We mould and assemble small household appliances, and want a robot vacuum cleaner to complete our range.
It will work unattended in homes, on hard floors and carpet, among hair, crumbs and fine dust.

1. Volume is 1,000,000 a year. Factory cost is to be no more than 80 US dollars, battery included.
2. It must pass under furniture with 110 mm of clear height. The body may be up to 380 mm across, soft bristles aside, and weigh up to 4.5 kg empty.
3. It must turn on the spot within its own outline, bristles aside.
4. It travels at 0.3 m/s, crosses door sills of 12 mm and stops at stairs.
5. Suction is 1,800 Pa. It carries 0.2 kg of dirt, in at least 0.3 litre of free space.
6. It uses the battery pack we have under contract: 14.4 V, 5,200 mAh, 140 x 40.4 x 40.4 mm. Rated power is 55 W, and one charge lasts 2.5 hours.
7. It charges on our present dock, which touches the robot's back with two sprung contacts, 46 mm above the floor and 43 mm apart between centres. The dock gives 20 V and 2.2 A.
8. It maps the whole home, also in the dark. On one side it must sweep up to the skirting board with the body 5 mm away.
9. It must notice furniture at a push of no more than 5 N, and know whether it touched on the left or the right.
10. The owner empties the dirt and cleans the filter and main brush without tools. Our service desk changes the battery and the travel drives from underneath.
11. It must meet IEC 60335-2-2.
12. Our toolroom builds moulds with plain side slides, but no lifters or collapsing cores. Our final assembly line does not solder.

## Design

**1. What floor, sill and furniture ask**

I design for 3.8 kg plus 0.2 kg of dirt: 39 N, or about 20 N on each drive wheel. Coming down off a sill I allow three times that, 60 N a wheel. The caster must take 20 N pushing it back. The 5 mm axle then sees 60 x 11.1 / 12.1 = 55 MPa and the 4 mm caster stem 20 x 22.8 / 6.28 = 73 MPa; soft steel yields at about 200. Arms and hood are to be tested.

The body is a disc 345 mm across with both drive wheels on its centre line, so it turns inside its own circle. Wheels set 50 mm further back would sweep a radius of 222.5 mm instead of 172.5.

**2. Balance on two wheels and a caster**

The pack lies 85 mm ahead of the axle, the bin between the wheels, and the fan and turret behind. I estimate the centre of mass at 8 mm, with a full bin 6 mm, ahead of the axle. With the 0.44 kg pack 85 mm behind it, that point moves back by 0.44 x 170 / 3.8 = 20 mm, and the nose lifts. A second caster would cure this, but costs money and drags on carpet. The price is a lightly loaded nose, so the drives must be ramped up gently.

**3. Seeing in the dark**

A camera needs room light, so I choose a turning laser head. It looks out at 86.7 mm, above the 81 mm lid. Over the bin, the same unit would bring the height to about 113 mm and block the bin's way out. Behind the bin, the turret tops out at 96 mm.

- The rotor makes 300 x 150 = 45,000 turns in 2.5 hours. Sliding contacts would wear, so two coils pass the power and light passes the data.
- A small brushed motor drives it by a round belt, 61:10. The rotor needs 0.003 N m x 31 rad/s = 0.1 W of the motor's 0.3 W.
- An ultrasonic pair at the nose finds clear glass, which the laser looks through.

**4. Keeping the tyres on the floor at a sill**

The bottom cover is 9 mm up. With rigid wheels, a 12 mm sill under it would lift the tyres 3 mm off the floor. Each wheel therefore sits on an arm that drops 35 mm. A 32 N spring on a 22.4 mm lever, against the 60.5 mm arm, presses the tyre down with 12 N.

The motor lies on the arm's pivot, and four spur stages bridge the distance to the axle.

- **Speed:** the ratio is 60.7:1. At 82 rpm the 70 mm tyre runs 0.30 m/s and the motor 4,980 rpm; it is rated at 6,500.
- **Torque:** rated 0.25 N m is 2.1 W at the wheel, from a 6 W motor. Climbing 12 mm under 20 N takes 20 x 0.035 x 0.754 = 0.53 N m, against a peak of 0.6.
- **Teeth:** at that peak the last pair carries 0.6 / 0.0152 = 39 N. Over 4.4 mm of face at module 0.8, with a form factor of 0.3, that is 37 MPa, for short times only; acetal yields at about 65. Fatigue is to be tested.
- **Materials:** acetal and PA6 gears alternate, so that unlike plastics mesh. Arms and gear covers are PA6-GF30, to hold the gear centres.

Brushless motors would last longer. The cost aim decides for brushed ones everywhere but in the fan.

At the nose, the bumper's underside is at 15.5 mm and clears the sill. A ramp from 17 down to 9.5 mm then lifts the body.

**5. A roller that follows the floor, and air that doesn't leak**

The 40 mm roller sits in a carrier hinged 46 mm ahead of it, which floats 5 mm. A fixed roller would ride too high on hard floor or dig into carpet. It takes 0.04 N m at 1,300 rpm, 5.4 W from a 10 W motor through 6.5:1. A sealed ball bearing carries the driven end.

A rubber bellows joins the moving throat to the bin. Air then passes the filter, a duct and a bought 1,800 Pa blower, and leaves through the rear vents.

The bin's two levels hold about 36 x 156 x 58 plus 35 x 156 x 16 mm, or 0.41 litre. Filter and grip take 0.06.

**6. Reaching the skirting board**

A roller as wide as the body has no room beside the wheels. A side brush at the right front sweeps a 145 mm circle and reaches 10 mm past the body's side. Its 3 W motor runs it at up to 330 rpm through 41:1. One gear is the same as in the wheel units.

**7. A bumper that tells left from right**

The front half ring floats on four lugs in kite-shaped windows: 4 mm straight back, or 2.4 mm back and sideways. A lever and switch at each front quarter report their own side. One switch in the middle would be cheaper, but couldn't. The gap to the rear wall is at least 4.6 mm, so it doesn't close. Two leaf springs push the bumper out.

Four infrared sensors watch for stairs. The front pair look 141 mm ahead of the wheels, 0.47 s at full speed, but only 16 mm ahead of the caster.

**8. Moulds without lifters**

At a million a year most of the made parts are injection moulded. At 40 s a shot and 6,000 hours, one cavity gives 540,000, so each large shell needs two.

- Shells are ABS, mostly 2.5 to 3 mm thick, with 0.6 degrees of draft. Screws form their own threads, which saves inserts.
- Hooks such as the brush guard's tongues are formed through windows beneath them. There the mould halves shut on each other at 3.2 degrees. Vents and ports use side slides.
- The laser base and rotor are PBT-GF30; bin, windows and keys are PC.
- Motor pinions are hobbed brass. Axles and caster stem are cold-formed from wire. Bellows and exhaust boot are moulded EPDM; flat seals are die-cut.

**9. Leads and plugs**

Motors, blower, pack, ultrasonic and wall sensors, bearings, switches and connectors are bought. With no soldering on the final line, wheel and laser units plug themselves in as they are fitted, and the side motor's tabs slide into a spring socket. Other leads end in keyed plugs on the main board. Leads hang in loops at the arms. The pack's supply is fused at 8 A and lies behind a screwed cover.

**10. Order of assembly**

1. Build and grease the wheel, roller and side brush units on the bench; build the laser unit.
2. Fit duct, fan, caster, sensors, switches, springs, contacts and sockets to the chassis.
3. From below, fit the wheel units, side gearbox and brush carrier.
4. Fit main board, keys and plugs.
5. Lower the top on, with laser unit, bin and lid, and screw it from below.
6. Add rear wall, then bumper and its strip.
7. Plug in the pack and close the bottom cover.
8. Clip in roller and guard; screw on the side brush.

**Service**

- The bin lifts out under the lid; the filter pulls out by its tabs.
- The guard opens with two pinched latches and frees the roller.
- With the side brush unscrewed, six screws open the bottom cover to the pack. Three more free each wheel unit.

**11. Check against the brief**

- Volume: not shown. Two cavities give 1.08 million, 8% spare on an assumed shot time; if trials run slower, add a third. Cost: not costed; the parts must be priced against 80 dollars before tooling.
- Height 96 mm (limit 110), diameter 345 mm (380), mass 3.8 kg (4.5): met.
- Turning within its outline: met.
- Speed 0.30 m/s: met.
- 12 mm sill: torque not shown; whether the motors' 0.9 A limit leaves 0.53 N m after gear losses must be worked out, and the limit raised if not. Grip to be tested. Stairs: stopping in 16 mm takes 0.3² / 0.032 = 2.8 m/s² with no delay. The delay must be worked out, the front sensors moved forward if it is too long, and the stop tested.
- Suction: 1,800 Pa at the blower, with no reserve for leaks and filter; at the floor to be tested, with a stronger blower if short.
- Dirt: 0.35 litre free for 0.3 asked, met; 0.2 kg to be tested.
- Rated power: the motors' ratings add up to 55.3 W before electronics. Working loads are lower; to be tested, and the fan capped if the total exceeds 55 W.
- Run time: missed at 55 W. The pack's 75 Wh lasts 1.4 hours; 2.5 hours needs an average of 30 W, with the fan turned down. The controller therefore has a quiet mode that is to hold this average. Its run time and dirt pick-up are to be tested, as the other motors' ratings alone come to 25.3 W; suction then falls below 1,800 Pa. Will you count the 2.5 hours in that mode?
- Pack and dock interfaces: bay 147.7 x 43 x 41.8 mm; contacts 46 mm up, 43 mm apart; the pack takes up to 34 W, before charger losses, of the dock's 44 W: met.
- Mapping: missed as yet. The processor's buses to its memory and flash have still to be laid out on the main board, and the model lacks them. Mapping can be tested only after that.
- Skirting board: 10 mm reach over a 5 mm gap, met.
- Bumper push: estimated at 3.4 N, to be tested. Left or right: a switch for each side, to be tested with knocks all round.
- Owner's tasks and service from below: met.
- IEC 60335-2-2: to be tested.
- Moulds and no soldering on the line: met.

Still open: the light nose, for which the drives' ramps must be worked out; some short, hidden rib joints on the chassis that stay sharp, to be rounded if drop tests crack them; and a roller jam that shows only as motor current. Stalled in an empty home, that motor could overheat, so it is bought with a PTC cut-out in its end cap, which heat and current trip without the main board. Stall tests have still to prove it.

design.py (build123d, millimetres) builds the pieces and their assembly, and ends with product, the parts list, where each made piece names the folder of its shop programs. Its other words: bodies: what moves as one, the first standing still; joins: how the copies of a body hold; joints: a tree, each at 0 in the pose drawn; stops: copies that meet at the end of a range; couples: gears, screws, belts and cables; followers: pushed along until they touch; rolls: how it runs on the floor; springs: their two ends; cables: drawn only; order: each copy with the way it comes from, and how far; show: about six seconds of the product at work; along: threaded on before the wire is fixed; bends: pressed aside as the other moves; limbs: a latch, tab or flap that bends as part of its piece; yearly: how many are made in a year; spec: the ratings, loads, sizes and flows of such a product; drives: what moves each axis; tools: tool points with their payload. Part 1 of 5:

FILE: design.py
"""Robot vacuum cleaner with a laser turret. The nose points to -x, the robot's right side is +y."""
import math
from contextlib import contextmanager

from build123d import *


# Mouldings and screws
WALL, THICK, THIN, PLATE, DRAFT = 2.5, 3, 1.8, 2, 0.6
ROUND, ROUND_OUT = 1.2, 3  # where two walls meet, inside and outside
LEAN = math.tan(math.radians(DRAFT))
SHUT_DRAFT = 3.2  # where the halves of a mould shut on each other
SHUT_LEAN = math.tan(math.radians(SHUT_DRAFT))
PILOT, CLEAR, BOSS = 2.3, 3.2, 6.4  # for 2.9 thread-forming screws
SMALL_PILOT, SMALL_CLEAR, SMALL_BOSS = 1.7, 2.5, 4.8  # for 2.2 thread-forming screws
PIN, PIN_PRESS, PIN_RUN, DOOR_PIN_PRESS = 2, 1.98, 2.2, 1.99  # ISO 2338 pins: the seat that grips, the bore that turns, the seat in PC
PINION_BORE, SHAFT_PRESS = {2: 2, 2.3: 2.38}, 0.02  # reamed (2 mm, 3/32 inch) for the knurled ends of the motors' shafts
WASHER_T = 0.8
GATE_PAD_W, GEAR_GATE_R, AXLE_GATE_R, GATE_ROOM = 2, 3.4, 5.4, 0.7  # the gears' gates lie beside their thrust faces; the depth that is left free for a gate's vestige
# Teeth, pins and plain bearings of the wheel, roller and side gearboxes are greased before their covers go on: PAO grease, NLGI 2, safe on plastics

# Skin
BODY_R, HEIGHT = 172.5, 96
SKIRT_Z, SHOULDER_Z, RIM_Z = 18, 74, 80
RIM_R, BEVEL_R, SEAM, END_RELIEF = 156.5, 164, 5, 1.4
SKIN_LEAN = 0.55  # the side wall's draft
LID_R, LID_Z = 150, 81
LID_UNDER = LID_Z - WALL
TURRET_X, TURRET_D, TURRET_GAP_D, LID_GAP = 96, 75, 86, 1
TURRET = (TURRET_X, 0)
SLOT_Z = (84, 89.5)  # the slot through which the laser looks
TURRET_POSTS = (60, 180, 300)
KEYS_X, KEYS_L, KEYS_W, KEY_TOP, KEY_TRAVEL = -111, 38, 18, 80.6, 0.3
KEY_X, KEY_FLANGE_Z = (KEYS_X - KEYS_L / 4, KEYS_X + KEYS_L / 4), 71.8
WINDOW_W, WINDOW_H, WINDOW_Z = 58, 30, 47
SIDE_WINDOW_W, SIDE_WINDOW_H, SIDE_WINDOW_Z, SIDE_WINDOW_X = 18, 11, 56, -35
VENT_ROWS, VENT_COLUMNS, VENT_Z, VENT_PITCH, VENT_Y, VENT_STEP = 7, 4, 32, 4.5, 68, 13
CONTACT_Z, CONTACT_ANGLE, CONTACT_X, CONTACT_L, CONTACT_W, CONTACT_T, CONTACT_LEG, CONTACT_TAB = 46, 7.2, 171.2, 36, 5, 0.4, 2.7, 3.5
HOLDER_W, HOLDER_H, HOLDER_TAB_X, HOLDER_TAB_H, WALL_SHIFT = 90, 16, 155.5, 8, 3  # the contacts' holder, and how far the rear wall slides on over it

# Bumper mechanism
BUMPER_TRAVEL, BUMPER_FLOAT, LUG_D = 4, 2.4, 4  # straight back, and back and sideways under a knock on the flank
COLUMN_R, COLUMN_ANGLES = 166.3, (97, 108, 122, 138, 158, 167)  # screws of the strip, each side
STRIP_Z, STRIP_SEAT, STRIP_R = SKIRT_Z - WALL, SKIRT_Z - 1, 162
LUGS = [(-133, 74), (-133, -74), (-34, 148.5), (-34, -148.5)]
LEAF_X, LEAF_Y, LEAF_Z, LEAF_W, LEAF_T, LEAF_R, LEAF_KINK, LEAF_ANGLE, LEAF_L = -148.8, 24, 54.5, 5, 0.2, 1.8, 37, 6, 31
LEAF_SCREW, LEAF_FOOT_W, LEAF_FOOT_L, LEAF_ROOT_R = (-142, 28), 12, 8.5, 0.9
LEVER_ANGLE, LEVER_PIVOT, LEVER_Z, LEVER_T, LEVER_POST, LEVER_SWITCH = 147, (149.5, -20), 21.9, 3, 5.6, (140.2, -4.4)
RETURN_AT, RETURN_L, RETURN_D, RETURN_WIRE, RETURN_COILS, RETURN_FREE = (140.5, 6), 11, 3.6, 0.25, 8, 13  # the levers' springs
SWITCH_PITCH, SWITCH_T, SWITCH_HINGE, SWITCH_LIFT, SWITCH_SWING = 6.5, 5.8, (-5.4, 5.3), 12.5, 10.5
SWITCH_PEG, SWITCH_PILOT, SWITCH_BOSS, SWITCH_GRIP = 1.9, 1.5, 4.2, 4.3  # each microswitch sits on a peg and a 1.9 screw

# Chassis
COVER_Z, FLOOR_Z, LEDGE_Z, WALL_TOP, DECK_Z = 9, 12, 18.3, 62, 74
FLOOR_TOP, LEDGE_TOP, DECK_TOP = FLOOR_Z + THICK, LEDGE_Z + WALL, DECK_Z + WALL
PAN_FRONT_R, PAN_REAR_R, FRONT_R, REAR_R, DECK_R, STEP_X = 140, 146, 159.5, 169, 159.4, 4
POST_D, POST_BORE, POST_Z = 10.9, 7.2, 57.5
FLUTE_ANGLES, FLUTE_D, FLUTE_DEPTH = (93, 122, 152.5), 18, 2
RIM_RIBS, RIM_RIB_PITCH, STEP_R, STEP_Z = (99.5, 127), 1.5, 143, 15.5  # five ribs to a group; the step between pan and ledge
BAY_SCREW, LEAD_GUIDES = (-84, 42), (-55, -79)
SHELL_SCREWS = [(-126, 43), (-126, -43), (-44.8, 111), (-44.8, -111), (19, 152), (19, -152), (106, 108), (106, -108), (128, -72), (152, -8), (-103, -108.5), BAY_SCREW]
PILOT_POSTS = [*SHELL_SCREWS[:2], *SHELL_SCREWS[6:8]]  # their collars centre the top shell
WALL_SCREWS = [(58, 152), (58, -152), (159.5, -28)]
FLOOR_POSTS = [at for at in SHELL_SCREWS + WALL_SCREWS if at != BAY_SCREW]
POST_TIES = {SHELL_SCREWS[2]: 0, SHELL_SCREWS[4]: -90, WALL_SCREWS[0]: -90}  # posts that grow out of a wheel well's wall, and the way to it
COVER_SCREWS = [(-115, 34), (-115, -34), (-48.5, 124), (-48.5, -124), (105, 91), (105, -91)]
COVER_SEAT, COVER_CUP = 12.8, 14.6
PANEL, PANEL_DEPTH = ((107, -7), 10, (112, 44), 15), 0.3  # the oval in the rear floor
DIMPLES, DIMPLE_D = [(-106, 84), (-106, -96)], 8
LIP_W, LIP_Y, LIP_Z, LIP_BOSS = 2, 81, 10.6, 6  # behind the brush opening; it lies in a groove of the bottom cover
LABEL, SOUND_SLOT, DISH_D = (28, 54, -48, 48), ((114, -85), (121, -78)), 66  # on the bottom cover
OPENING_FRONT, OPENING_REAR, OPENING_Y = -60.8, 9.5, 101.8  # for the brush carrier
LIP_BOSS_AT = (OPENING_REAR + LIP_BOSS / 2 + 0.3, 0)
BAY, BAY_Z = (-106, -63, -90.5, 57.2), 53.8  # battery bay
BAY_TOP = BAY_Z + WALL
SHELF_X, SHELF_Y = (BAY[1] - 1.5, -56.5, -29.5), (-34, 53, 72)  # it grows out of the bay's wall between the first two ys
PACK_L, PACK_W, PACK_H, PACK_AT = 140, 40.4, 40.4, (-85.1, -14.5)
BAY_PADS, BAY_END_PADS = (-55, 30), (-96, -74)
BATTERY_PLUG, BATTERY_GRIP, BATTERY_LEAD, BATTERY_LEAD_D = (-78, -87.2), 10, (-102.2, 18), 1.6
PULL_TAB = (20, 22, 0.2)
RIBS = [((90, -36), (163, -36), 28), ((110, 2), (167, 2), 28), ((118, -60), (118, 13), 28), ((-107, 53), (-132.2, 53), 40), ((-107, -53), (-132.2, -53), 40)]  # ends, and height

# Boards and sensors
BOARD_Z, BOARD_T, SMALL_BOARD_T, SHIELD_T = 60, 1.6, 1.2, 1.5
BOARD_OUTLINE = [(-130, -30), (-130, 30), (-108, 38), (-108, 76), (-31, 76), (-31, -12), (-64, -12), (-64, -104), (-104, -104), (-122, -88), (-122, -71), (-108, -71), (-108, -38)]
BOARD_SCREWS = [(-124, 22), (-124, -22), (-98, 12), (-70, -73), (-101, -73), (-70, 50), (-93, 53), (-38, 8), (-42, 58)]
CONNECTORS = {  # series, ways, pitch, amperes; each supply has a plug of its own size
    "Small": ("JST PH", 2, 2, 2), "Switch": ("JST PH", 3, 2, 2), "Sensor": ("JST PH", 4, 2, 2), "Unit": ("JST PH", 5, 2, 2), "Wheel": ("JST PH", 7, 2, 2),
    "Charging": ("JST XH", 3, 2.5, 3), "Fan": ("JST XH", 4, 2.5, 3), "Battery": ("3 mm pitch power", 3, 3, 8.5),
}
SOCKETS = {  # side entry: kind, the middle of the mouth, and the way it faces
    "right wheel": ("Wheel", (-41.2, 76), 90), "fan": ("Fan", (-59.3, 76), 90), "wall": ("Unit", (-75.4, 76), 90), "right cliff": ("Sensor", (-89.7, 76), 90), "side motor": ("Small", (-101, 76), 90),
    "right bumper": ("Switch", (-108, 59.6), 180), "front right cliff": ("Sensor", (-108, 47.3), 180), "sonar": ("Unit", (-130, 11), 180), "front left cliff": ("Sensor", (-108, -49.5), 180), "left bumper": ("Switch", (-108, -62), 180),
    "left cliff": ("Sensor", (-72, -104), 270), "speaker": ("Small", (-83.3, -104), 270), "charging": ("Charging", (-95.2, -104), 270), "roller motor": ("Small", (-64, -41), 0),
    "laser": ("Unit", (-39.2, -12), 270), "left wheel": ("Wheel", (-56.5, -12), 270),
}
SOCKET_L, SOCKET_H, PLUG_OUT = 7.6, 5.5, 2
DOCK_NOSE, DOCK_BASE, DOCK_GAP, DOCK_H, DOCK_EAR, DOCK_EAR_Z = (4.2, 8.2, 8), (6, 10, 6), 3.5, 10.5, 6.5, 7.5  # blind-mating connectors of the wheel and laser units
WHEEL_DOCK, LASER_DOCK = (18, 20, -34), (35.5, -11)  # the plugs' shoulders, each in its unit
MOTOR_SOCKET_R, MOTOR_SOCKET_ANGLES, MOTOR_SOCKET_Z = 17.5, (165, 235), 69.6  # takes the side motor's tabs
SHIELD_SCREWS, EARTH_FINGER, EARTH_FINGER_FREE = [(-54, -8), (-54, 36)], (-60, 14), 2.7
KEY_SWITCH_H, PLUNGER_D, KEY_GRIP = 7, 3.5, 0.15
CLIFF_R, CLIFF_W, CLIFF_D, CLIFF_Z, CLIFF_TOP, CLIFF_ANGLES = 150, 27, 11.4, 13.5, 48, (112, 160, 200, 248)
EYE_Y, EYE_TOE, EYE_D, EYE_L, DIVIDER_T = 7.1, 15, 3, 4.4, 1.3  # emitter and receiver are toed in, so that their axes cross on the floor
EYE_LEGS, EYE_Z = (-1.27, 1.27), EYE_Y / math.tan(math.radians(EYE_TOE))
SONAR_Y, SONAR_Z, SONAR_SCREWS, SONAR_EAR_Z = 13, 48, [(-142, 14), (-142, -14)], 46
WALL_SENSOR_SCREW, WALL_SENSOR_Z = (-33, 139), 50
SPEAKER_ANGLE, SPEAKER_R, SPEAKER_Z, SPEAKER_D, SPEAKER_T = -33, 162, 41, 28, 5

# Wheel units. Their pieces have the arm's pivot as origin, x to the rear, y up and z outward. Stop
WHEEL_D, WHEEL_W, WHEEL_Y, TREAD_BLOCKS, TREAD_DEPTH, WHEEL_RIM_R = 70, 22, 117.9, 20, 2.4, 29.7
WHEEL_STAGES = [(0.5, 12, 30), (0.5, 16, 38), (0.6, 13, 42), (0.8, 12, 38)]  # module, pinion, wheel
SHIFT, GEAR_W, PINION_W, COLLAR = 0.25, 4, 5, 0.4
GEAR_L = GEAR_W + PINION_W + 2 * COLLAR
ARM_Y, ARM_DROP, CASE_H, PIN_FLOOR, PIN_SLOT = 129.5, 35, 12.2, 0.6, 0.1
CASE_SCREWS = [(-17, 12.6), (-17, -12.6), (-74, 14.5)]
CASE_BEVEL = (1.5, 1)  # width and depth, round the gear cover's rear end
STOP_R, STOP_ANGLE, STOP_D = 22, 45, 6
SPRING_R, SPRING_ANGLE, SPRING_ANCHOR, SPRING_Z = 24, 66, (-76, 26), 7
SPRING_D, SPRING_WIRE, SPRING_COILS, SPRING_FREE = 8, 1, 42, 56  # free inside its hooks; presses the tyre down with 12 N, and with 10 N at full drop
SPRING_TENSION = 6  # newtons, wound into its closed coils
TUBE_D, TUBE_L, HOUSING_Z, FOOT_Z = 33, 30, -9, 19
DROP_SWITCH, FINGER_R, FINGER_ANGLE = (-13.7, 23.9), 21.2, 72
UNIT_SCREWS = [(90, 116), (90, 94), (31, 95)]
WELL_Z, MOTOR_WELL_Z, WELL_Y = 71.3, 56, (104, ARM_Y + 3, ARM_Y + 17)  # inside, beside the tyre and beside the gear case
HOUSING_TOP, SEAT, FOOT_RIB, FOOT_END, EAR_EDGE = 35.2, (-25.5, -17), 3.4, -40, -27  # the seat bears on the well's ceiling
ENCODER_POLES, TAB_SLOT = 8, (1, 3.2)

# Motors: can diameter, body length, shaft diameter and length, boss diameter and height, screw pitch and thread
WHEEL_MOTOR = (27.7, 32.6, 2.3, 10, 10, 2, 16, 2.5)
ROLLER_MOTOR = (27.7, 37.8, 2.3, 11.8, 10, 2, 16, 2.5)
SIDE_MOTOR = (24.4, 30.8, 2, 8.5, 6.4, 1.6, 17, 2)
LASER_MOTOR = (24.4, 12.3, 2, 8, 6, 1.2, 17, 2)

# Caster
CASTER, CASTER_WELL_R, CASTER_WELL_Z, CASTER_BOSS_TOP = (-133, 0), 25.5, 36.8, 48
CASTER_TRAIL, CASTER_ROLLER_D, CASTER_ROLLER_W, HOOD_R, HOOD_TOP = 8, 28, 20, 24, 31.2

# Roller brush and its carrier
ROLLER_X, ROLLER_D, ROLLER_L, CORE_D, CHEVRON = -24, 40, 160, 20, 40
ROLLER_Z = ROLLER_D / 2
CARRIER_X, CARRIER_Z, CARRIER_ARMS, CARRIER_FLOAT = -70, 19.2, (66.5, -99), 6.5
TROUGH_R, TROUGH_Y, TROUGH_Z = 22, (-83, 96.2), 7
THROAT_X, THROAT_Y, THROAT_MOUTH, THROAT_Z = (-14, 2), 34, 60, 43.5
ROLLER_STAGES = [(0.8, 15, 45), (0.8, 12, 26)]
GEARBOX_ANGLE, GEARBOX_Y, GEARBOX_EARS = 118, TROUGH_Y[0] - WALL, [(-25.5, -3), (27, -3)]
ROLLER_BEARING = (12, 18, 4)  # 6701
TONGUE_X, TONGUE_YS, GUARD_TONGUE_W, TONGUE_LAP, GUARD_SWING = -52.6, (-55, -18, 18, 55), 10, 1.2, 17  # the guard's tongues lie over the carrier's front edge
LATCH_X, LATCH_Y, LATCH_W, LATCH_TOP, LATCH_T, BARB, LATCH_SWING = (5.1, 7.8), 39.4, 6.6, 27, 1.7, 0.8, 6.2  # its two latches are pinched together
GUARD_NOSE, WIRE_Y, WIRE_D, WIRE_L = (-57.5, 9.6), 27, 1, 40  # the nose starts above the bottom cover's face
BOOT_WALL, BOOT_FOLDS, BOOT_PRELOAD = 1.4, (1, 6.5, 1, 5.2), 0.5  # the wall is taken level, and is 0.85 across a fold
RETAINER_X, RETAINER_Z = -82, 17

# Side brush
SIDE_BRUSH, SIDE_SWEEP, SIDE_ARMS, SIDE_ARM_R = (-86, 110), 145, 3, 34
SIDE_STAGES = [(0.5, 10, 40), (0.5, 12, 38), (0.6, 13, 42)]
SIDE_ANGLE, SIDE_OFFSET, SIDE_CASE_R, SIDE_EAR_R, SIDE_EAR_ANGLES = 128, 8, 24, 28, (45, 232, 300)
SIDE_Z, SIDE_LID_Z, SIDE_HUB_Z, SIDE_HEX = 17, 35.6, 12.2, 5.5

# Bin (0.41 litre, 0.35 beside the filter and grip), filter and fan
BIN_FRONT, BIN_STEP, BIN_REAR, BIN_Y = -23, 12.5, 52.5, 80
BIN_SHELF, BIN_TOP, KNUCKLE_D, KNUCKLE_Y = 57, 74.6, 4.4, (60, 68, 74)
DOOR_HINGE = (BIN_FRONT + THIN - KNUCKLE_D / 2, BIN_TOP + THIN / 2)
FILTER_W, FILTER_H, FILTER_Z, FILTER_DEPTH, FILTER_FLANGE, FILTER_TAB = 124, 30, 35, 13, 1, 3
PLEATS, PAPER_T, MESH_T = 48, 0.35, 0.3
FOAM_T, FOAM_W, FOAM_GAP = 3, 2, 1.4  # the foam rings of door and filter, and the gap that they fill
CATCH_Y, CATCH_W, CATCH_Z, CATCH_OUT, CATCH_T, CATCH_SLOPE = 68, 10, 64.5, 0.8, 1.2, math.tan(math.radians(30))
GRILLE_X, GRILLE_TOP, DUCT_TOP = 55, 54.3, 28.7
BIN_GATE = (32, 0)  # under its floor
BIN_MAGNET, MAGNET_D, MAGNET_H, CAP_SPIGOT = (-14.4, 50), 10, 5, 0.8
INLET_RIM, FLAP_T, FLAP_SWING = 1, 0.5, 38
FAN, FAN_D, FAN_Z, FAN_H, FAN_INLET, FAN_EAR_R, FAN_EAR_Z, FAN_EAR_ANGLES = (106, 46), 78, 31, 19, 38, 45, 36, (-40, 139, 240)
OUTLET_ANGLE, OUTLET_R, OUTLET_SIDES = 36, 157, (-9, 14)
MOUNT_D, MOUNT_WAIST, MOUNT_T = 9.6, 7, 1.5  # the fan's rubber mounts
EXHAUST, EXHAUST_WALL, EXHAUST_BACK = (-45, 26, 29.2, 61.8), 1.3, OUTLET_R - 1.8  # the boot's mouth, round the right vents

# Laser unit
TRAY_Z, BASE_Z, BELT_Z, ROTOR_Z, ROTOR_TOP = 62, 64, 74.8, 72.2, 92.5
ROTOR_D, PULLEY_D, BELT_PITCH_D, BELT_D, LASER_MOTOR_AT = 64, 10, 61, 1.5, (0, -46)
BEARING, BEARING_PLAY = (25, 37, 7), 0.14  # 6805, set in retaining adhesive
OPTICS_Y, OPTICS_Z = 17, 86.7
BASE_SCREWS = [(-30, 31), (30, 31), (-30, -36), (30, -36)]
ROTOR_SCREW_R, ROTOR_SCREW_ANGLES = 24, (60, 180, 300)
ROTOR_BOARD, ROTOR_BOARD_Z, ROTOR_BOARD_SCREWS = (-6, 23, -13, 13), 78, [(18.5, 8.5), (18.5, -8.5)]
BASE_BOARD, BASE_BOARD_SCREWS = (22, 39, -22, 22), [(25.5, 18.5), (25.5, -18.5)]
BASE_PADS = {name: [(29.4, y), (31.2, y)] for name, y in (("motor", -14.6), ("receiver", -11), ("coil", -7.4))}
TRAY_OPENING = [(-7, 7), (41, -1), (41, -20), (10, -46), (-7, -40)]  # lets the unit through with its wires and plug
RING_R, RING_T = 27, 1.2
CAP_SCREWS = [(84, 47), (110, 47), (78, -54), (114, -54)]

# Lid hinge
HINGE_X, HINGE_Z, HINGE_Y, HINGE_W, HINGE_PIN, LID_SWING = 110, 76.3, 85, 18, 3.6, 90
HINGE_PIN_L, HUB_D, HINGE_PAD_T, HINGE_PAD_SQUEEZE = 4, 4, 2, 0.45
TONGUE_W, TONGUE_Z = 9, DECK_TOP - THICK
REAR_COVER_SCREWS = [(91.5, side * (HINGE_Y + by)) for side in (1, -1) for by in (-15.5, 15.5)]
REAR_COVER_GATE = (TURRET_X + 0.5, REAR_COVER_SCREWS[0][1])  # under a tongue


# ---------------------------------------------------------------- outlines and features


def polar(r, angle, at=(0, 0)):
    return at[0] + r * math.cos(math.radians(angle)), at[1] + r * math.sin(math.radians(angle))


def disc(d, at=(0, 0)):
    return Face(Wire.make_circle(d / 2, Plane((*at, 0))))


def discs(d, places):
    return [disc(d, at) for at in places]


def ring(outside, inside, at=(0, 0)):
    return (disc(outside, at) - disc(inside, at)).face()


def poly(points, r=0):
    turning = sum(a[0] * b[1] - a[1] * b[0] for a, b in zip(points, [*points[1:], points[0]]))
    face = Face(Wire.make_polygon([(*p, 0) for p in (points if turning > 0 else points[::-1])]))
    return face.fillet_2d(r, face.vertices()) if r else face


def rect(x0, x1, y0, y1, r=0):
    return poly([(x0, y0), (x1, y0), (x1, y1), (x0, y1)], r)


def link(a, ra, b, rb):
    """Two circles and the tangents between them."""
    way = math.degrees(math.atan2(b[1] - a[1], b[0] - a[0]))
    spread = math.degrees(math.acos((ra - rb) / math.dist(a, b)))
    a1, a2, b1, b2 = polar(ra, way + spread, a), polar(ra, way - spread, a), polar(rb, way + spread, b), polar(rb, way - spread, b)
    return Face(Wire([Edge.make_three_point_arc(a1, polar(-ra, way, a), a2), Edge.make_line(a2, b2), Edge.make_three_point_arc(b2, polar(rb, way, b), b1), Edge.make_line(b1, a1)]))


def slot(a, b, width):
    return link(a, width / 2, b, width / 2)


def sector(r0, r1, a0, a1, at=(0, 0)):
    arc = lambda r, a, b: Edge.make_three_point_arc(polar(r, a, at), polar(r, (a + b) / 2, at), polar(r, b, at))
    return Face(Wire([arc(r1, a0, a1), Edge.make_line(polar(r1, a1, at), polar(r0, a1, at)), arc(r0, a1, a0), Edge.make_line(polar(r0, a0, at), polar(r1, a0, at))]))


def grown(face, by):
    return Face(face.face().outer_wire().offset_2d(by, kind=Kind.INTERSECTION))


def joined(*faces):
    return faces[0].fuse(*faces[1:]).clean().face()


def blunted(outline, r):
    """An outline with all its corners rounded."""
    face = outline.face()
    ways = lambda at: [edge.tangent_at(Vector(at)) for edge in face.edges() if at in edge.vertices()]
    return face.fillet_2d(r, [at for at in face.vertices() if Vector.cross(*ways(at)).length > 0.2])


def turned(face, angle):
    return face.rotate(Axis.Z, angle)


def tapered(*sections):
    """A ruled solid through (outline, height) pairs."""
    return Solid.make_loft([face.translate((0, 0, z)).outer_wire() for face, z in sections], ruled=True)


def rotated(point, angle):
    return polar(point[1], angle + 90, polar(point[0], angle))


def mirrored(points, side):
    return [(x, side * y) for x, y in points]


def shifted(points, by):
    return [(x + by[0], y + by[1]) for x, y in points]


def both(make):
    """What make gives for the right side and for the left."""
    return [make(side) for side in (1, -1)]


def corners(shape, inside=True):
    """The edges at which two faces meet in a sharp inside corner, or in a sharp outside one."""
    seen, found = {}, ShapeList()
    for face in shape.faces():
        for edge in face.edges():
            if edge in seen and edge.length > 0.01:
                turn = face.normal_at(edge @ 0.5).cross(seen[edge].normal_at(edge @ 0.5)).dot(edge % 0.5)
                if (-turn if inside else turn) > 0.3:
                    found.append(edge)
            seen[edge] = face
    return found


def level(edges, *heights):
    """Those of the edges that lie level at one of the heights."""
    return ShapeList(edge for edge in edges if any(all(abs((edge @ t).Z - z) < 1e-3 for t in (0, 0.3, 0.6)) for z in heights))


def prisms(outlines, z0, z1, draft=DRAFT, on=Plane.XY, r=0):
    """The outlines extruded from z0 to z1, narrowing toward z1 by the draft; r rounds the edges of that end."""
    solids, up = [], 1 if z1 > z0 else -1
    for outline in outlines if isinstance(outlines, list) else [outlines]:
        for face in outline.faces():
            solid = Solid.extrude(face.translate((0, 0, z0)), (0, 0, z1 - z0))
            if draft:
                sides = [f for f in solid.faces() if abs(f.normal_at().Z) < 0.5]
                solid = solid.draft(sides, Plane((0, 0, z0), z_dir=(0, 0, up)), draft)
            if r:
                solid = solid.fillet(r, level(solid.edges(), z1))
            solids.append(solid if on is Plane.XY else solid.moved(Location(on)))
    return solids


open_groups = []


@contextmanager
def together():
    """A group of features that is built in one go: first all its pads, then all its pockets."""
    open_groups.append({Mode.ADD: [], Mode.SUBTRACT: []})
    yield
    for mode, solids in open_groups.pop().items():
        if solids:
            add(solids, mode=mode)


def feature(solids, mode=Mode.ADD):
    if open_groups:
        open_groups[-1][mode] += solids
    else:
        add(solids, mode=mode)


def pad(outlines, z0, z1, draft=DRAFT, on=Plane.XY, r=0):
    feature(prisms(outlines, z0, z1, draft, on, r))


def pocket(outlines, z0, z1, draft=DRAFT, on=Plane.XY, r=0):
    feature(prisms(outlines, z0, z1, draft, on, r), Mode.SUBTRACT)


def rooted(outline, z0, z1, r):
    """A pad with a fillet round its root, which is sunk in the face at z0."""
    solid = prisms(outline, z0, z1)[0] + prisms(grown(outline, r + 0.2), z0, z0 - math.copysign(0.5, z1 - z0), 0)[0]
    return solid.fillet(r, level(corners(solid), z0))


def holes(d, places, z0, z1, on=Plane.XY):
    pocket(discs(d, places), z0, z1, 0, on)


def profile(points):
    """A polygon; a third number rounds that corner."""
    face = poly([p[:2] for p in points])
    for x, y, *corner in points:
        if corner:
            face = face.fillet_2d(corner[0], [face.vertices().sort_by_distance((x, y, 0))[0]])
    return face


def lathed(points, at=(0, 0), angle=360, start=0):
    """A profile of (radius, height) revolved about z."""
    return Solid.revolve(profile(points).rotate(Axis.X, 90), angle, Axis.Z).rotate(Axis.Z, start).translate((*at, 0))


def bosses(places, z0, z1, depth=None, small=False):
    """Screw bosses from z0, with pilot holes and their lead-in at the end z1; cored to the root unless a depth is given."""
    d, pilot = (SMALL_BOSS, SMALL_PILOT) if small else (BOSS, PILOT)
    pad(discs(d + abs(z1 - z0) * LEAN, places), z0, z1)
    pilots(places, z1, math.copysign(depth or z1 - z0, z0 - z1), pilot)


def pilots(places, z, depth, d=PILOT):
    """Holes with a lead-in; deep ones have draft, and their size 3 below the mouth."""
    lead, lean = math.copysign(0.3, depth), LEAN * (abs(depth) > 7.5)
    mouth, floor = d / 2 + 2.7 * lean, d / 2 - (abs(depth) - 3) * lean
    feature([lathed([(0, z), (mouth + 0.3, z), (mouth, z + lead), (floor, z + depth), (0, z + depth)], at) for at in places], Mode.SUBTRACT)


def teeth(module, count, shift=0.0):
    """Involute spur gear, 20 degrees, with a tooth on +x and 0.15 modules of backlash to the pair."""
    alpha, pitch = math.radians(20), module * count / 2
    base, root, tip = pitch * math.cos(alpha), pitch + module * (shift - 1.25), pitch + module * (shift + 1)
    involute = lambda a: math.tan(a) - a
    half = lambda r: math.degrees((math.pi / 2 + 2 * shift * math.tan(alpha) - 0.075) / count + involute(alpha) - involute(math.acos(min(base / r, 1))))
    foot = base if base > root + 0.15 * module else root
    waist, edges = (foot + tip) / 2, []
    for k in range(count):
        at = lambda r, side, step=0: polar(r, (k + step) * 360 / count + side * half(r))
        edges += [Edge.make_line(at(root, -1), at(foot, -1))] if foot > root else []
        edges += [Edge.make_three_point_arc(at(foot, -1), at(waist, -1), at(tip, -1)), Edge.make_line(at(tip, -1), at(tip, 1)), Edge.make_three_point_arc(at(tip, 1), at(waist, 1), at(foot, 1))]
        edges += [Edge.make_line(at(foot, 1), at(root, 1))] if foot > root else []
        edges += [Edge.make_line(at(root, 1), at(root, -1, 1))]
    return Face(Wire(edges))


def phases(centres, stages):
    """The angle of each gear of a train at which its teeth lie in the gaps of the one before."""
    angles = [0]
    for a, b, (_, small, large) in zip(centres, centres[1:], stages):
        way = math.degrees(math.atan2(b[1] - a[1], b[0] - a[0]))
        angles.append((way + 180 - (0.5 - (way - angles[-1]) * small / 360) * 360 / large) % 360)
    return angles


def spacing(stage):
    module, small, large = stage
    return module * (small + large) / 2


def ratio(stages):
    return math.prod(large / small for _, small, large in stages)


FROM_NOSE = Plane(origin=(0, 0, 0), x_dir=(0, -1, 0), z_dir=(-1, 0, 0))  # sketches seen from the nose
FROM_REAR = Plane.YZ
FROM_LEFT = Plane.XZ
FROM_RIGHT = Plane(origin=(0, 0, 0), x_dir=(-1, 0, 0), z_dir=(0, 1, 0))

# Places that follow from the sizes
WHEEL_CENTRES = [(-sum(spacing(stage) for stage in WHEEL_STAGES[:k]), 0) for k in range(len(WHEEL_STAGES) + 1)]
AXLE = WHEEL_CENTRES[-1]
PIVOT_X, AXLE_Z = -AXLE[0], WHEEL_D / 2
ROLLER_CENTRES = [polar(sum(spacing(stage) for stage in ROLLER_STAGES[k:]), GEARBOX_ANGLE) for k in range(len(ROLLER_STAGES) + 1)]
SIDE_CASE = polar(-SIDE_OFFSET, SIDE_ANGLE, SIDE_BRUSH)
SIDE_CENTRES = [polar(SIDE_OFFSET, SIDE_ANGLE)]
for stage, turn in zip(SIDE_STAGES[::-1], (155, 266, 346)):
    SIDE_CENTRES.insert(0, polar(spacing(stage), SIDE_ANGLE + turn, SIDE_CENTRES[0]))
SIDE_EARS = [polar(SIDE_EAR_R, angle) for angle in SIDE_EAR_ANGLES]
FAN_EARS = [polar(FAN_EAR_R, angle, FAN) for angle in FAN_EAR_ANGLES]
STRIP_SCREWS = [polar(COLUMN_R, side * angle) for side in (1, -1) for angle in COLUMN_ANGLES]
ROTOR_SCREWS = [polar(ROTOR_SCREW_R, angle) for angle in ROTOR_SCREW_ANGLES]
SWITCH_HOLES = [(side * SWITCH_PITCH / 2, 0) for side in (1, -1)]
DROP_SCREW, DROP_PEG = ((DROP_SWITCH[0], DROP_SWITCH[1] + u) for u, _ in SWITCH_HOLES)
LEAF_RISE = LEAF_W / 2 + 1 + LEAF_R  # from a leaf's middle to the inside of its foot
LEAF_SEATS = {1: LEAF_Z + LEAF_RISE, -1: LEAF_Z - LEAF_RISE - LEAF_T}
FAN_POST_Z = FAN_EAR_Z + PLATE + MOUNT_T - 0.1
SIDE_MOTOR_AT = shifted(SIDE_CENTRES[:1], SIDE_CASE)[0]
MOTOR_SOCKET_SCREWS = [polar(MOTOR_SOCKET_R, angle, SIDE_MOTOR_AT) for angle in MOTOR_SOCKET_ANGLES]
WHEEL_DOCKS = [(PIVOT_X + WHEEL_DOCK[0], side * (ARM_Y + WHEEL_DOCK[2])) for side in (-1, 1)]
WHEEL_DOCK_SCREWS = [(x + by, y) for x, y in WHEEL_DOCKS for by in (-DOCK_EAR, DOCK_EAR)]
WHEEL_DOCK_Z, LASER_DOCK_Z = AXLE_Z + WHEEL_DOCK[1], BASE_Z + PLATE + 0.6 - DOCK_BASE[2]
LASER_DOCK_SCREWS = shifted([(LASER_DOCK[0] + by, LASER_DOCK[1]) for by in (-DOCK_EAR, DOCK_EAR)], TURRET)
EAR_T = 1.5


# ---------------------------------------------------------------- skin


def skin_outside():
    return lathed([(0, SKIRT_Z), (BODY_R, SKIRT_Z), (BODY_R - SKIN_LEAN, SHOULDER_Z, 3), (BEVEL_R, RIM_Z, 6), (0, RIM_Z)])


def skin_inside(wall):
    top = RIM_Z - min(wall, WALL)
    return lathed([(0, 0), (BODY_R - wall + 0.18, 0), (BODY_R - wall - SKIN_LEAN, SHOULDER_Z - wall / 2, 1), (BEVEL_R - wall / 3, top, 3), (0, top)])


def skin_wedge(side):
    return prisms(rect(side * (SEAM / 2 - 0.4), side * 200, -200, 200), 0, HEIGHT)[0]


def end_parting(wall):
    """The line (y, z) on which the mould parts across the end of a half ring: from the outer skin at the skirt to the inner under the shoulder."""
    return (BODY_R - 0.1, SKIRT_Z), (BODY_R - wall - SKIN_LEAN - 0.05, SHOULDER_Z - wall / 2 - 0.6)


def end_relief(side, wall, hand):
    # Inside that line the end is bevelled, so that it draws off the core
    low, high = (Vector(side * (SEAM / 2 - 0.4 + z * LEAN), hand * y, z) for y, z in end_parting(wall))
    bevel = Plane(low, z_dir=(high - low).cross(Vector(side * END_RELIEF, -hand * wall, 0)) * -side * hand)
    return prisms(rect(-SEAM, SEAM, hand * (BODY_R - wall - 1), hand * (BODY_R + 1)), SKIRT_Z - 1, high.Z, 0)[0].split(bevel, Keep.TOP)


def skin_half(side, wall):
    """The half ring of side wall, bevel and rim that lies toward side * x."""
    add(skin_outside())
    add(skin_inside(wall), mode=Mode.SUBTRACT)
    holes(2 * RIM_R, [(0, 0)], SHOULDER_Z, HEIGHT)
    add(skin_wedge(side), mode=Mode.INTERSECT)
    add(both(lambda hand: end_relief(side, wall, hand)), mode=Mode.SUBTRACT)


def window_outline(width, height, at, play=0.0):
    reach = (width - height) / 2
    return slot((at[0] - reach, at[1]), (at[0] + reach, at[1]), height + 2 * play)


def nose_opening(play=0.0):
    return window_outline(WINDOW_W, WINDOW_H, (0, WINDOW_Z), play)


def side_opening(play=0.0):
    return window_outline(SIDE_WINDOW_W, SIDE_WINDOW_H, (-SIDE_WINDOW_X, SIDE_WINDOW_Z), play)


def make_bumper():
    with BuildPart() as bumper:
        skin_half(-1, THICK)
        angles = [side * angle for side in (1, -1) for angle in COLUMN_ANGLES]
        section = joined(disc(5.4, (COLUMN_R, 0)), rect(COLUMN_R, BODY_R - 1.2, -1.15, 1.15))
        column = prisms(turned(section, 180), RIM_Z - 2.5, SKIRT_Z, 0.5)[0] & skin_inside(WALL / 2)
        add([column.rotate(Axis.Z, angle - 180) for angle in angles])
        pilots(STRIP_SCREWS, SKIRT_Z, 6.5, SMALL_PILOT)
        pocket(nose_opening(), 166, 180, 0, FROM_NOSE)
        pocket(side_opening(), 162.5, 180, 0, FROM_RIGHT)
    return bumper.part


PANE_R, PANE_FLANGE = BODY_R - THICK - 0.06, 1.4


def skin_layer(r0, r1):
    """A layer that leans like the side wall, between two radii taken at the skirt."""
    return lathed([(r - SKIN_LEAN * (z - SKIRT_Z) / (SHOULDER_Z - SKIRT_Z), z) for r, z in ((r0, 0), (r1, 0), (r1, HEIGHT), (r0, HEIGHT))])


def pane(opening, frame, toward):
    """A window that fills its opening in the bumper, hollowed from behind, with a flange behind the wall."""
    add(prisms(opening(0), 160, 180, DRAFT, toward)[0] & skin_layer(PANE_R - 0.5, BODY_R))
    add(prisms(frame, 150, 180, 0, toward)[0] & skin_layer(PANE_R - PANE_FLANGE, PANE_R))
    add(prisms(opening(-1.7), 160, 180, DRAFT, toward)[0] & skin_layer(PANE_R - 3, BODY_R - PLATE), mode=Mode.SUBTRACT)


def make_nose_window():
    with BuildPart() as window:
        pane(nose_opening, nose_opening(0.9) + rect(-20, 20, WINDOW_Z - 17.5, WINDOW_Z + 17.5, 1), FROM_NOSE)
        field = [polar(r, k * 360 / n) for r, n in ((0, 1), (3, 6), (6, 12)) for k in range(n)]
        holes(1.4, [(side * SONAR_Y + u, SONAR_Z + v) for side in (1, -1) for u, v in field], 160, 180, FROM_NOSE)  # sound holes
    return window.part


def make_side_window():
    with BuildPart() as window:
        pane(side_opening, side_opening(1.5), FROM_RIGHT)
    return window.part


def make_bumper_strip():
    with BuildPart() as strip:
        band = ring(2 * BODY_R - 0.6, 2 * STRIP_R) & rect(-200, -SEAM / 2, -200, 200)
        tabs = [slot(at, polar(STRIP_R + 1, math.degrees(math.atan2(at[1], at[0]))), 9) for at in LUGS]
        pad(joined(band, *tabs), STRIP_Z, SKIRT_Z, 0)
        pad(discs(LUG_D, LUGS), SKIRT_Z, LEDGE_TOP)
        holes(SMALL_CLEAR, STRIP_SCREWS, STRIP_Z, SKIRT_Z)
        holes(4.6, STRIP_SCREWS, STRIP_Z, STRIP_SEAT)
    return strip.part


def vent_slots():
    spots = [(side * (VENT_Y + VENT_STEP * (k + row % 2 / 2)), VENT_Z + row * VENT_PITCH) for side in (1, -1) for row in range(VENT_ROWS) for k in range(VENT_COLUMNS)]
    return [rect(y - 5, y + 5, z - 1, z + 1) for y, z in spots]


def holder_outline(play=0.0):
    return window_outline(HOLDER_W, HOLDER_H, (0, CONTACT_Z), play)


def rear_openings(end=180):
    """The vents, and the window for the charging contacts."""
    return prisms(vent_slots(), 116, end, 0, FROM_REAR) + prisms(holder_outline(0.3), 158, end, 0, FROM_REAR)


def make_rear_wall():
    with BuildPart() as wall:
        skin_half(1, WALL)
        bosses(WALL_SCREWS, RIM_Z - 2.1, POST_Z + WALL, 15)
        add(rear_openings(), mode=Mode.SUBTRACT)
    return wall.part


def holder_plan():
    return prisms(holder_outline(0.1), HOLDER_TAB_X, 180, DRAFT, FROM_REAR)[0]


def contact_slits(start=160, end=180):
    middle, half = polar(CONTACT_X - CONTACT_LEG / 2, CONTACT_ANGLE)[1], polar(CONTACT_L / 2, CONTACT_ANGLE)[0]
    spans = [(side * (middle + way * (half - 1.1)), side * (middle + way * (half + 0.3))) for side in (1, -1) for way in (1, -1)]
    return prisms([rect(*span, CONTACT_Z - CONTACT_W / 2 - 0.1, CONTACT_Z + CONTACT_W / 2 + 0.1) for span in spans], start, end, 0, FROM_REAR)


def holder_hollow():
    """It is open above and below, and leaves a leg at each end."""
    between = rect(4.5 - HOLDER_W / 2, HOLDER_W / 2 - 4.5, CONTACT_Z - HOLDER_H / 2 - 1.5, CONTACT_Z + HOLDER_H / 2 + 1.5)
    room = prisms(holder_outline(-THIN), HOLDER_TAB_X, 180, DRAFT, FROM_REAR)[0] + prisms(between, HOLDER_TAB_X, 180, SHUT_DRAFT, FROM_REAR)[0]
    return room & skin_layer(100, BODY_R - WALL + 0.15)


def make_contact_holder():
    """Stands in two grooves of the chassis and fills the rear wall's window."""
    span = CONTACT_Z - HOLDER_TAB_H / 2, CONTACT_Z + HOLDER_TAB_H / 2
    seat = prisms(rect(-CONTACT_L / 2 - 0.3, CONTACT_L / 2 + 0.3, CONTACT_Z - CONTACT_W / 2 - 0.3, CONTACT_Z + CONTACT_W / 2 + 0.3), CONTACT_X, 180, 0, FROM_REAR)[0]
    with BuildPart() as holder:
        add(holder_plan() & skin_layer(100, BODY_R))
        add(holder_hollow(), mode=Mode.SUBTRACT)
        pad(both(lambda s: rect(s * (HOLDER_W / 2 - 1.4), s * (HOLDER_W / 2 + 5), *span)), HOLDER_TAB_X, HOLDER_TAB_X + THIN, 0, FROM_REAR)
        add(both(lambda s: seat.rotate(Axis.Z, s * CONTACT_ANGLE)) + contact_slits(162), mode=Mode.SUBTRACT)
    return holder.part


def channel(depth, cut):
    """A strip bent round the outline that reaches down to depth, less what the cut takes away; the underside of its web lies on z = 0."""
    half, r = CONTACT_L / 2, 2 * CONTACT_T
    with BuildPart() as strip:
        pad(rect(-half, half, -depth, CONTACT_T, r + CONTACT_T), -CONTACT_W / 2, CONTACT_W / 2, 0, FROM_LEFT)
        pocket([rect(CONTACT_T - half, half - CONTACT_T, CONTACT_T - depth, 0, r), cut], -CONTACT_W, CONTACT_W, 0, FROM_LEFT)
    return strip.part


def make_charging_contact():
    """Its legs pass through the holder, and their ends are folded inward behind it."""
    return channel(CONTACT_LEG, rect(CONTACT_TAB - CONTACT_L / 2, CONTACT_L / 2 - CONTACT_TAB, -CONTACT_LEG - 1, -1))


def top_plate(side):
    """The lid (side -1) or the rear cover (side 1): a piece of the top disc, cut out for the turret."""
    add(lathed([(0, LID_UNDER), (LID_R, LID_UNDER), (LID_R - 0.1, LID_Z, 1), (0, LID_Z)]))
    pocket(rect(TURRET_X + side * LID_GAP / 2, -side * 200, -200, 200), LID_UNDER, LID_Z, 0)
    holes(TURRET_GAP_D, [TURRET], LID_UNDER, LID_Z)


def key_outline(play=0.0):
    return window_outline(KEYS_L, KEYS_W, (KEYS_X, 0), play)


def beside_hinge(side, by):
    return side * HINGE_Y - HINGE_W / 2 - by, side * HINGE_Y + HINGE_W / 2 + by


def make_lid():
    with BuildPart() as lid:
        top_plate(-1)
        pocket(key_outline(0.5), LID_UNDER, LID_Z, 0)
        pad(sector(LID_R - 3, LID_R - 1.6, 53, 307), LID_UNDER, DECK_TOP)  # rests on the deck
        pad(both(lambda s: rect(-60, 45, s * 100 - 0.6, s * 100 + 0.6)) + [rect(-70.6, -69.4, -95, 95)], LID_UNDER, DECK_TOP + 0.8)
        nests = both(lambda s: rect(TURRET_X - 19.8, TURRET_X - 8, *beside_hinge(s, 1.3)) - rect(TURRET_X - 18.6, TURRET_X, *beside_hinge(s, 0.1)))
        pad(both(lambda s: rect(-10, 40, s * 50 - 0.6, s * 50 + 0.6)), LID_UNDER, BIN_TOP + THIN + 0.2, 0)  # keep the bin down
        pad(nests, LID_UNDER, LID_UNDER - 1.5, 0)  # locate the hinges
    return lid.part


def make_lid_hinge():
    """Gooseneck; its origin is on the hinge's axis, which is z."""
    edge, under = TURRET_X - LID_GAP / 2 - HINGE_X, LID_UNDER - HINGE_Z
    with BuildPart() as hinge:
        neck = poly([(edge - 18, under), (edge, under), (edge, -6), (edge + 8, -14.5), (-under, -14.5), (-under, -1.5), (0, 0), (HUB_D / 2, 0), (HUB_D / 2, -18.9), (edge + 6.1, -18.9), (edge - 4.4, -7.7), (edge - 4.4, under - 3.5), (edge - 6.5, under - 2), (edge - 18, under - 2)])
        for side in (1, -1):
            pad(joined(neck, disc(HUB_D)), 0, side * HINGE_W / 2)
            pad(disc(HINGE_PIN), side * HINGE_W / 2, side * (HINGE_W / 2 + HINGE_PIN_L))
    return hinge.part


HINGE_PAD_X = HINGE_X + HUB_D / 2 - HINGE_PAD_SQUEEZE + HINGE_PAD_T  # the face that backs it


def make_hinge_pad():
    """Rubs on the hinge's hub, so that the lid stays open."""
    with BuildPart() as rubber:
        pad(rect(1 - HINGE_W / 2, HINGE_W / 2 - 1, -1.6, 1.6, 0.5), 0, HINGE_PAD_T, 0)
    return rubber.part


def tongues(by=0.0):
    """They reach from the rear cover to screws under the lid."""
    return [rect(x - 3.5 - by, TURRET_X + LID_GAP / 2 + THICK + by, y - TONGUE_W / 2 - by, y + TONGUE_W / 2 + by) for x, y in REAR_COVER_SCREWS]


def make_rear_cover():
    with BuildPart() as cover:
        top_plate(1)
        pad(both(lambda s: sector(LID_R - 3, LID_R - 1.6, s * 17, s * 32)), LID_UNDER, DECK_TOP)
        pad([rect(HINGE_X - 2.5, HINGE_X + 2.5, *span) for s in (1, -1) for span in zip(beside_hinge(s, 1), beside_hinge(s, 2.4))], LID_UNDER, HINGE_Z + HINGE_PIN / 2 + 0.15, 0)  # keep the hinge pins down
        pad(tongues(), LID_UNDER, TONGUE_Z)
        pocket(rect(0, TURRET_X + LID_GAP / 2, -LID_R, LID_R), LID_UNDER, DECK_TOP)
        holes(SMALL_CLEAR, REAR_COVER_SCREWS, TONGUE_Z, DECK_TOP)
    return cover.part


COLLAR_R = TURRET_D / 2 + (SLOT_Z[1] - SLOT_Z[0]) * SHUT_LEAN  # inside the cap's collar, under the slot


def make_turret_cap():
    r, low, high = TURRET_D / 2, *SLOT_Z
    with BuildPart() as cap:
        flange = poly([(BIN_REAR + 1.8, -40), (70, -64), (120, -64), (143, -36), (143, 36), (120, 57), (70, 57), (BIN_REAR + 1.8, 40)], 3)
        pad(flange, DECK_TOP, DECK_TOP + THIN, 0)
        add(lathed([(0, DECK_TOP), (r + 3.2, DECK_TOP), (r + 2.6, low, 0.8), (0, low)], TURRET))
        fillet(corners(cap.part), THIN / 2)
        add(lathed([(0, DECK_TOP), (r + 0.7, DECK_TOP), (COLLAR_R, low), (0, low)], TURRET), mode=Mode.SUBTRACT)
        add(lathed([(r - 2, high), (r, high), (r - 0.3, HEIGHT, 2.5), (0, HEIGHT), (0, HEIGHT - 2), (r - 2.3, HEIGHT - 2, 0.8)], TURRET))
        add([lathed([(r - 1.9, low - 1.5), (r + 2, low - 1.5), (r + 1.8, low), (r - 0.4, high + 1.5), (r - 2, high + 1.5), (r - 2, high)], TURRET, 7, angle - 3.5) for angle in TURRET_POSTS])
        pad(discs(8.2, CAP_SCREWS), DECK_TOP, DECK_TOP - 2.2, 0)  # cups for the screws
        holes(5, CAP_SCREWS, DECK_TOP - 0.6, LID_Z)
        holes(SMALL_CLEAR, CAP_SCREWS, DECK_TOP - 2.2, DECK_TOP)
    return cap.part


def cover_section(under):
    """All that lies over the bottom cover's outer face, raised by under."""
    return lathed([(0, COVER_Z + under), (PAN_REAR_R + 0.5, COVER_Z + under), (REAR_R + 8, COVER_Z + under + 8.2), (300, COVER_Z + under + 8.2), (300, 60), (0, 60)])


RAMP_FOOT, RAMP_TOP = (149, 9.5), (157.3, 17)  # radius and height of the nose's ramp, which rides up a 15 mm sill


def at_nose(points):
    return lathed(points, angle=40, start=180 - 20)


def floor_lip(play=0.0):
    return joined(rect(OPENING_REAR - play, OPENING_REAR + LIP_W + play, -LIP_Y - play, LIP_Y + play), disc(LIP_BOSS + 2 * play, LIP_BOSS_AT))

def make_bottom_cover():
    (r0, z0), (r1, z1) = RAMP_FOOT, RAMP_TOP
    with BuildPart() as cover:
        add(cover_section(0))
        add(cover_section(FLOOR_Z - COVER_Z), mode=Mode.SUBTRACT)
        outline = joined(disc(2 * 156), disc(2 * REAR_R - 1) & rect(STEP_X, 200, -200, 200))
        add(prisms(outline, 0, 30, 0), mode=Mode.INTERSECT)
        add(at_nose([(r0 - 0.5, z0 + 2.5), (r1 - 1, z0 + 2.5), (r1, z1), (r1, z1 + 0.8), (r1 - 2.4, z1 + 0.8)]))
        add(at_nose([(r0, 0), (r1 + 5, 0), (r1 + 5, z1), RAMP_TOP, RAMP_FOOT]), mode=Mode.SUBTRACT)
        inner, tyre, case = WELL_Y
        wheels = both(lambda s: poly(mirrored([(-33, inner + 0.5), (46.5, inner + 0.5), (46.5, ARM_Y - 3), (59, ARM_Y - 1), (59, case - 0.2), (-20, case - 0.2), (-20, tyre), (-33, tyre)], s), 1))
        front, rear = GUARD_NOSE[0] - 2, OPENING_REAR - WALL
        brush = poly([(front, -102), (rear + 4, -102), (rear + 4, -LIP_Y - 3), (rear, -LIP_Y - 3), (rear, LIP_Y + 3), (rear + 4, LIP_Y + 3), (rear + 4, 102), (-50, 102), (front, 73)], 1)
        latches = both(lambda s: rect(rear - 1, OPENING_REAR + 1, s * (LATCH_Y - 4), s * (LATCH_Y + 18), 1))
        rib = poly([(rear + 1, COVER_Z + 0.5), (rear + 1, COVER_Z), (OPENING_REAR, COVER_Z - 1.2), (OPENING_REAR + 5, COVER_Z - 1.2), (OPENING_REAR + 8, COVER_Z), (OPENING_REAR + 8, COVER_Z + 0.5)])
        pad(rib, -LIP_Y - 2, LIP_Y + 2, 0, FROM_LEFT)
        pocket(floor_lip(0.2), FLOOR_Z, LIP_Z - 0.2, 0)
        pocket(disc(LIP_BOSS, LIP_BOSS_AT), LIP_Z, LIP_Z - GATE_ROOM, 0)  # under the chassis' gate
        pocket(rect(*LABEL, 2), COVER_Z, COVER_Z + PANEL_DEPTH, 0)
        add(lathed([(0, COVER_Z), (DISH_D / 2, COVER_Z), (DISH_D / 2 - 8, COVER_Z + 0.8), (0, COVER_Z + 0.8)], SIDE_BRUSH), mode=Mode.SUBTRACT)
        cliffs = [turned(rect(CLIFF_R - 6, 190, -14, 14, 5), angle) for angle in CLIFF_ANGLES]
        pocket([*wheels, brush, *latches, *cliffs, slot(*SOUND_SLOT, 2.4), disc(2 * CASTER_WELL_R - 1, CASTER), disc(31, SIDE_BRUSH)], 0, 30, 0)
        pad(discs(10, COVER_SCREWS), FLOOR_Z, COVER_CUP, 0)  # cups for the screws
        holes(6.4, COVER_SCREWS, COVER_Z, COVER_SEAT)
        holes(CLEAR, COVER_SCREWS, COVER_Z, 20)
    return cover.part


def make_key():
    """Half of the oval; the origin is over its switch, and the two jaws of its slit stem grip the plunger."""
    seat = BOARD_Z + BOARD_T + KEY_SWITCH_H
    half = lambda play: key_outline(play).translate((-KEY_X[1], 0, 0)) & rect(0.2 - KEYS_L / 4 - min(play, 0), 30, -20, 20)
    with BuildPart() as key:
        pad(half(0), KEY_FLANGE_Z + THIN, KEY_TOP)
        fillet(key.faces().sort_by(Axis.Z)[-1].edges(), 0.5)
        pad(half(1.6), KEY_FLANGE_Z, KEY_FLANGE_Z + THIN, 0)
        pocket(half(-1.5), KEY_FLANGE_Z, KEY_TOP - 1.6)
        pad(disc(5.8), KEY_TOP - 1.6, seat - 2.5)
        fillet(corners(key.part), 0.7)
        pilots([(0, 0)], seat - 2.5, 2.5, PLUNGER_D - KEY_GRIP)
        pocket(disc(2.4), seat, KEY_TOP - 4.6)
        pocket(rect(-0.55, 0.55, -3.2, 3.2), seat - 2.5, KEY_TOP - 4.6, 0.5)
    return key.part


def make_top_shell():
    well = rect(BIN_FRONT - 3, BIN_REAR + 1.4, -BIN_Y - 0.6, BIN_Y + 0.6, 3)
    tray = poly([(BIN_REAR + 3, -42), (71, -62), (120, -62), (139, -34), (139, 34), (118, 54), (71, 54), (BIN_REAR + 3, 38)], 3)
    catches = both(lambda s: rect(BIN_REAR - 2, BIN_REAR + 4.5, s * (CATCH_Y - CATCH_W / 2 - 3.6), s * (CATCH_Y + CATCH_W / 2 + 3.6), 1.2))
    base_screws, skirts = shifted(BASE_SCREWS, TURRET), ((108, 252), (-4, 50), (-26, -15))
    with BuildPart() as shell:
        with together():
            pad(disc(2 * DECK_R), DECK_Z, DECK_TOP, 0)
            pad(grown(well, 1.9), DECK_Z, BIN_SHELF - WALL, r=1)  # the bin's well
            pad(grown(tray, PLATE), DECK_Z, TRAY_Z - WALL, r=3)  # the laser unit's tray
        fillet(level(corners(shell.part), DECK_Z), 1)
        pad([sector(DECK_R - 2.6, DECK_R - 0.6, *ends) for ends in skirts], DECK_Z, WALL_TOP + 0.2)
        fillet([edge for edge in level(corners(shell.part), DECK_Z).filter_by(GeomType.CIRCLE) if edge.radius < DECK_R - 2], 1)
        with together():
            pad([grown(recess, 1.9) for recess in catches], DECK_Z, BIN_SHELF - WALL + 1.2, r=1.5)
            pad(ring(2 * DECK_R - 0.8, 2 * DECK_R - 4.4), DECK_TOP, RIM_Z - WALL - 0.2, 0)  # the bumper's rim slides on this
            pad(both(lambda s: rect(HINGE_X - 4, HINGE_X + 5.5, *beside_hinge(s, HINGE_PIN_L + 1.8))), DECK_Z, DECK_Z - 2.6, 0)
            pad(both(lambda s: rect(HINGE_PAD_X, HINGE_X + 5.3, *beside_hinge(s, -1))), DECK_TOP, LID_UNDER - 0.4, 0)  # backs the hinge's pad
            pad(tongues(2), DECK_Z, TONGUE_Z - PLATE, 0)
            pad(discs(SMALL_BOSS + 0.2, REAR_COVER_SCREWS), TONGUE_Z - PLATE, TONGUE_Z - 8.5)
            pad(discs(SMALL_BOSS, base_screws), TRAY_Z - WALL, TRAY_Z - 4.5, 0)
            pocket(well, DECK_TOP, BIN_SHELF, r=1)
            pocket(catches, DECK_TOP, BIN_SHELF + 1.2, r=0.8)
            pocket(tray, DECK_TOP, TRAY_Z, r=1)
            pocket([rect(BIN_STEP + 0.05, BIN_REAR + 1.1, -BIN_Y - 0.3, BIN_Y + 0.3, 2.8), rect(BIN_FRONT - 2.7, BIN_STEP + 5, -THROAT_Y - 12, THROAT_Y + 12, 3)], BIN_SHELF + 1, BIN_SHELF - WALL, 0)
            pocket(poly([(BIN_STEP - 1, BIN_SHELF + 0.1), (BIN_STEP + 0.2, BIN_SHELF - 1.1), (BIN_STEP + 0.2, BIN_SHELF + 0.1)]), 0.7 - BIN_Y, BIN_Y - 0.7, 0, FROM_LEFT)  # clears the fillet of the bin's step
            holes(CLEAR, shifted(BASE_BOARD_SCREWS[:1], TURRET), TRAY_Z - WALL, TRAY_Z)
            holes(LASER_MOTOR[0] + 3, shifted([LASER_MOTOR_AT], TURRET), TRAY_Z - WALL, TRAY_Z)
            pocket(poly(shifted(TRAY_OPENING, TURRET), 3), TRAY_Z - WALL, TRAY_Z, 0)
        with together():
            bosses(base_screws, TRAY_Z, BASE_Z, BASE_Z - TRAY_Z + 4.5, small=True)
            bosses(CAP_SCREWS, TRAY_Z, DECK_TOP - 2.2, small=True)
            bosses(SHELL_SCREWS, DECK_Z, POST_Z + WALL)
            pocket(both(lambda s: rect(HINGE_X - 21.5, HINGE_PAD_X, *beside_hinge(s, 0.3))), DECK_TOP, DECK_Z - 2.6, 0)
            pocket(both(lambda s: rect(HINGE_X - HINGE_PIN / 2 - 0.1, HINGE_X + HINGE_PIN / 2 + 0.1, *beside_hinge(s, HINGE_PIN_L + 0.3))), DECK_TOP, HINGE_Z - HINGE_PIN / 2 - 0.05, 0)
            pocket(tongues(0.2), DECK_TOP, TONGUE_Z, 0)
            pilots(REAR_COVER_SCREWS, TONGUE_Z, -7.2, SMALL_PILOT)
            pocket(disc(3.6, REAR_COVER_GATE), TONGUE_Z, TONGUE_Z - GATE_ROOM, 0)  # under the rear cover's gate
            pocket(key_outline(0.2), DECK_Z, DECK_TOP, 0)
            feature([tapered((key_outline(1.1), DECK_Z), (key_outline(0.2), DECK_Z + 0.9))], Mode.SUBTRACT)  # leads the keys in
            pocket([slot((x, y), (x + WALL_SHIFT, y), BOSS + 1.6) for x, y in WALL_SCREWS], DECK_Z, RIM_Z, 0)
            fingers = [turned(rect(CLIFF_R - 3, CLIFF_R + 3, v - 1, v + 1), angle) for angle in CLIFF_ANGLES for v in (-12, 12)]
            pad(fingers, DECK_Z, CLIFF_TOP)  # hold the cliff sensors down
        grid = [rect(x - 0.8, x + 0.8, -124, 94) for x in (-152, -134, -88, -72)] + [rect(-160, -66, y - 0.8, y + 0.8) for y in (-118, -96, -74, -56, -32, -15, 15, 32, 56, 74, 92)]
        pad(joined(*grid) & disc(2 * DECK_R - 3), DECK_Z, DECK_Z - 5.5, 0.5)  # ribs
    return shell.part


# ---------------------------------------------------------------- chassis


def chassis_outline(front, rear, step=STEP_X):
    return joined(disc(2 * front), disc(2 * rear) & rect(step, 200, -200, 200))


def lever_spot(side, point):
    """A place near a bumper lever, given outward and toward the nose."""
    return rotated((point[0], side * point[1]), side * LEVER_ANGLE)


def bumper_switch_spots(way):
    """Under the bumper switches: the screws (way 1) or the pegs (way -1)."""
    return both(lambda s: lever_spot(s, (LEVER_SWITCH[0], LEVER_SWITCH[1] - way * SWITCH_PITCH / 2)))


def foot_draft(y):
    """What each face of a wheel unit's foot has lost to its draft at y."""
    return (ARM_Y + HOUSING_Z + WALL - abs(y)) * LEAN
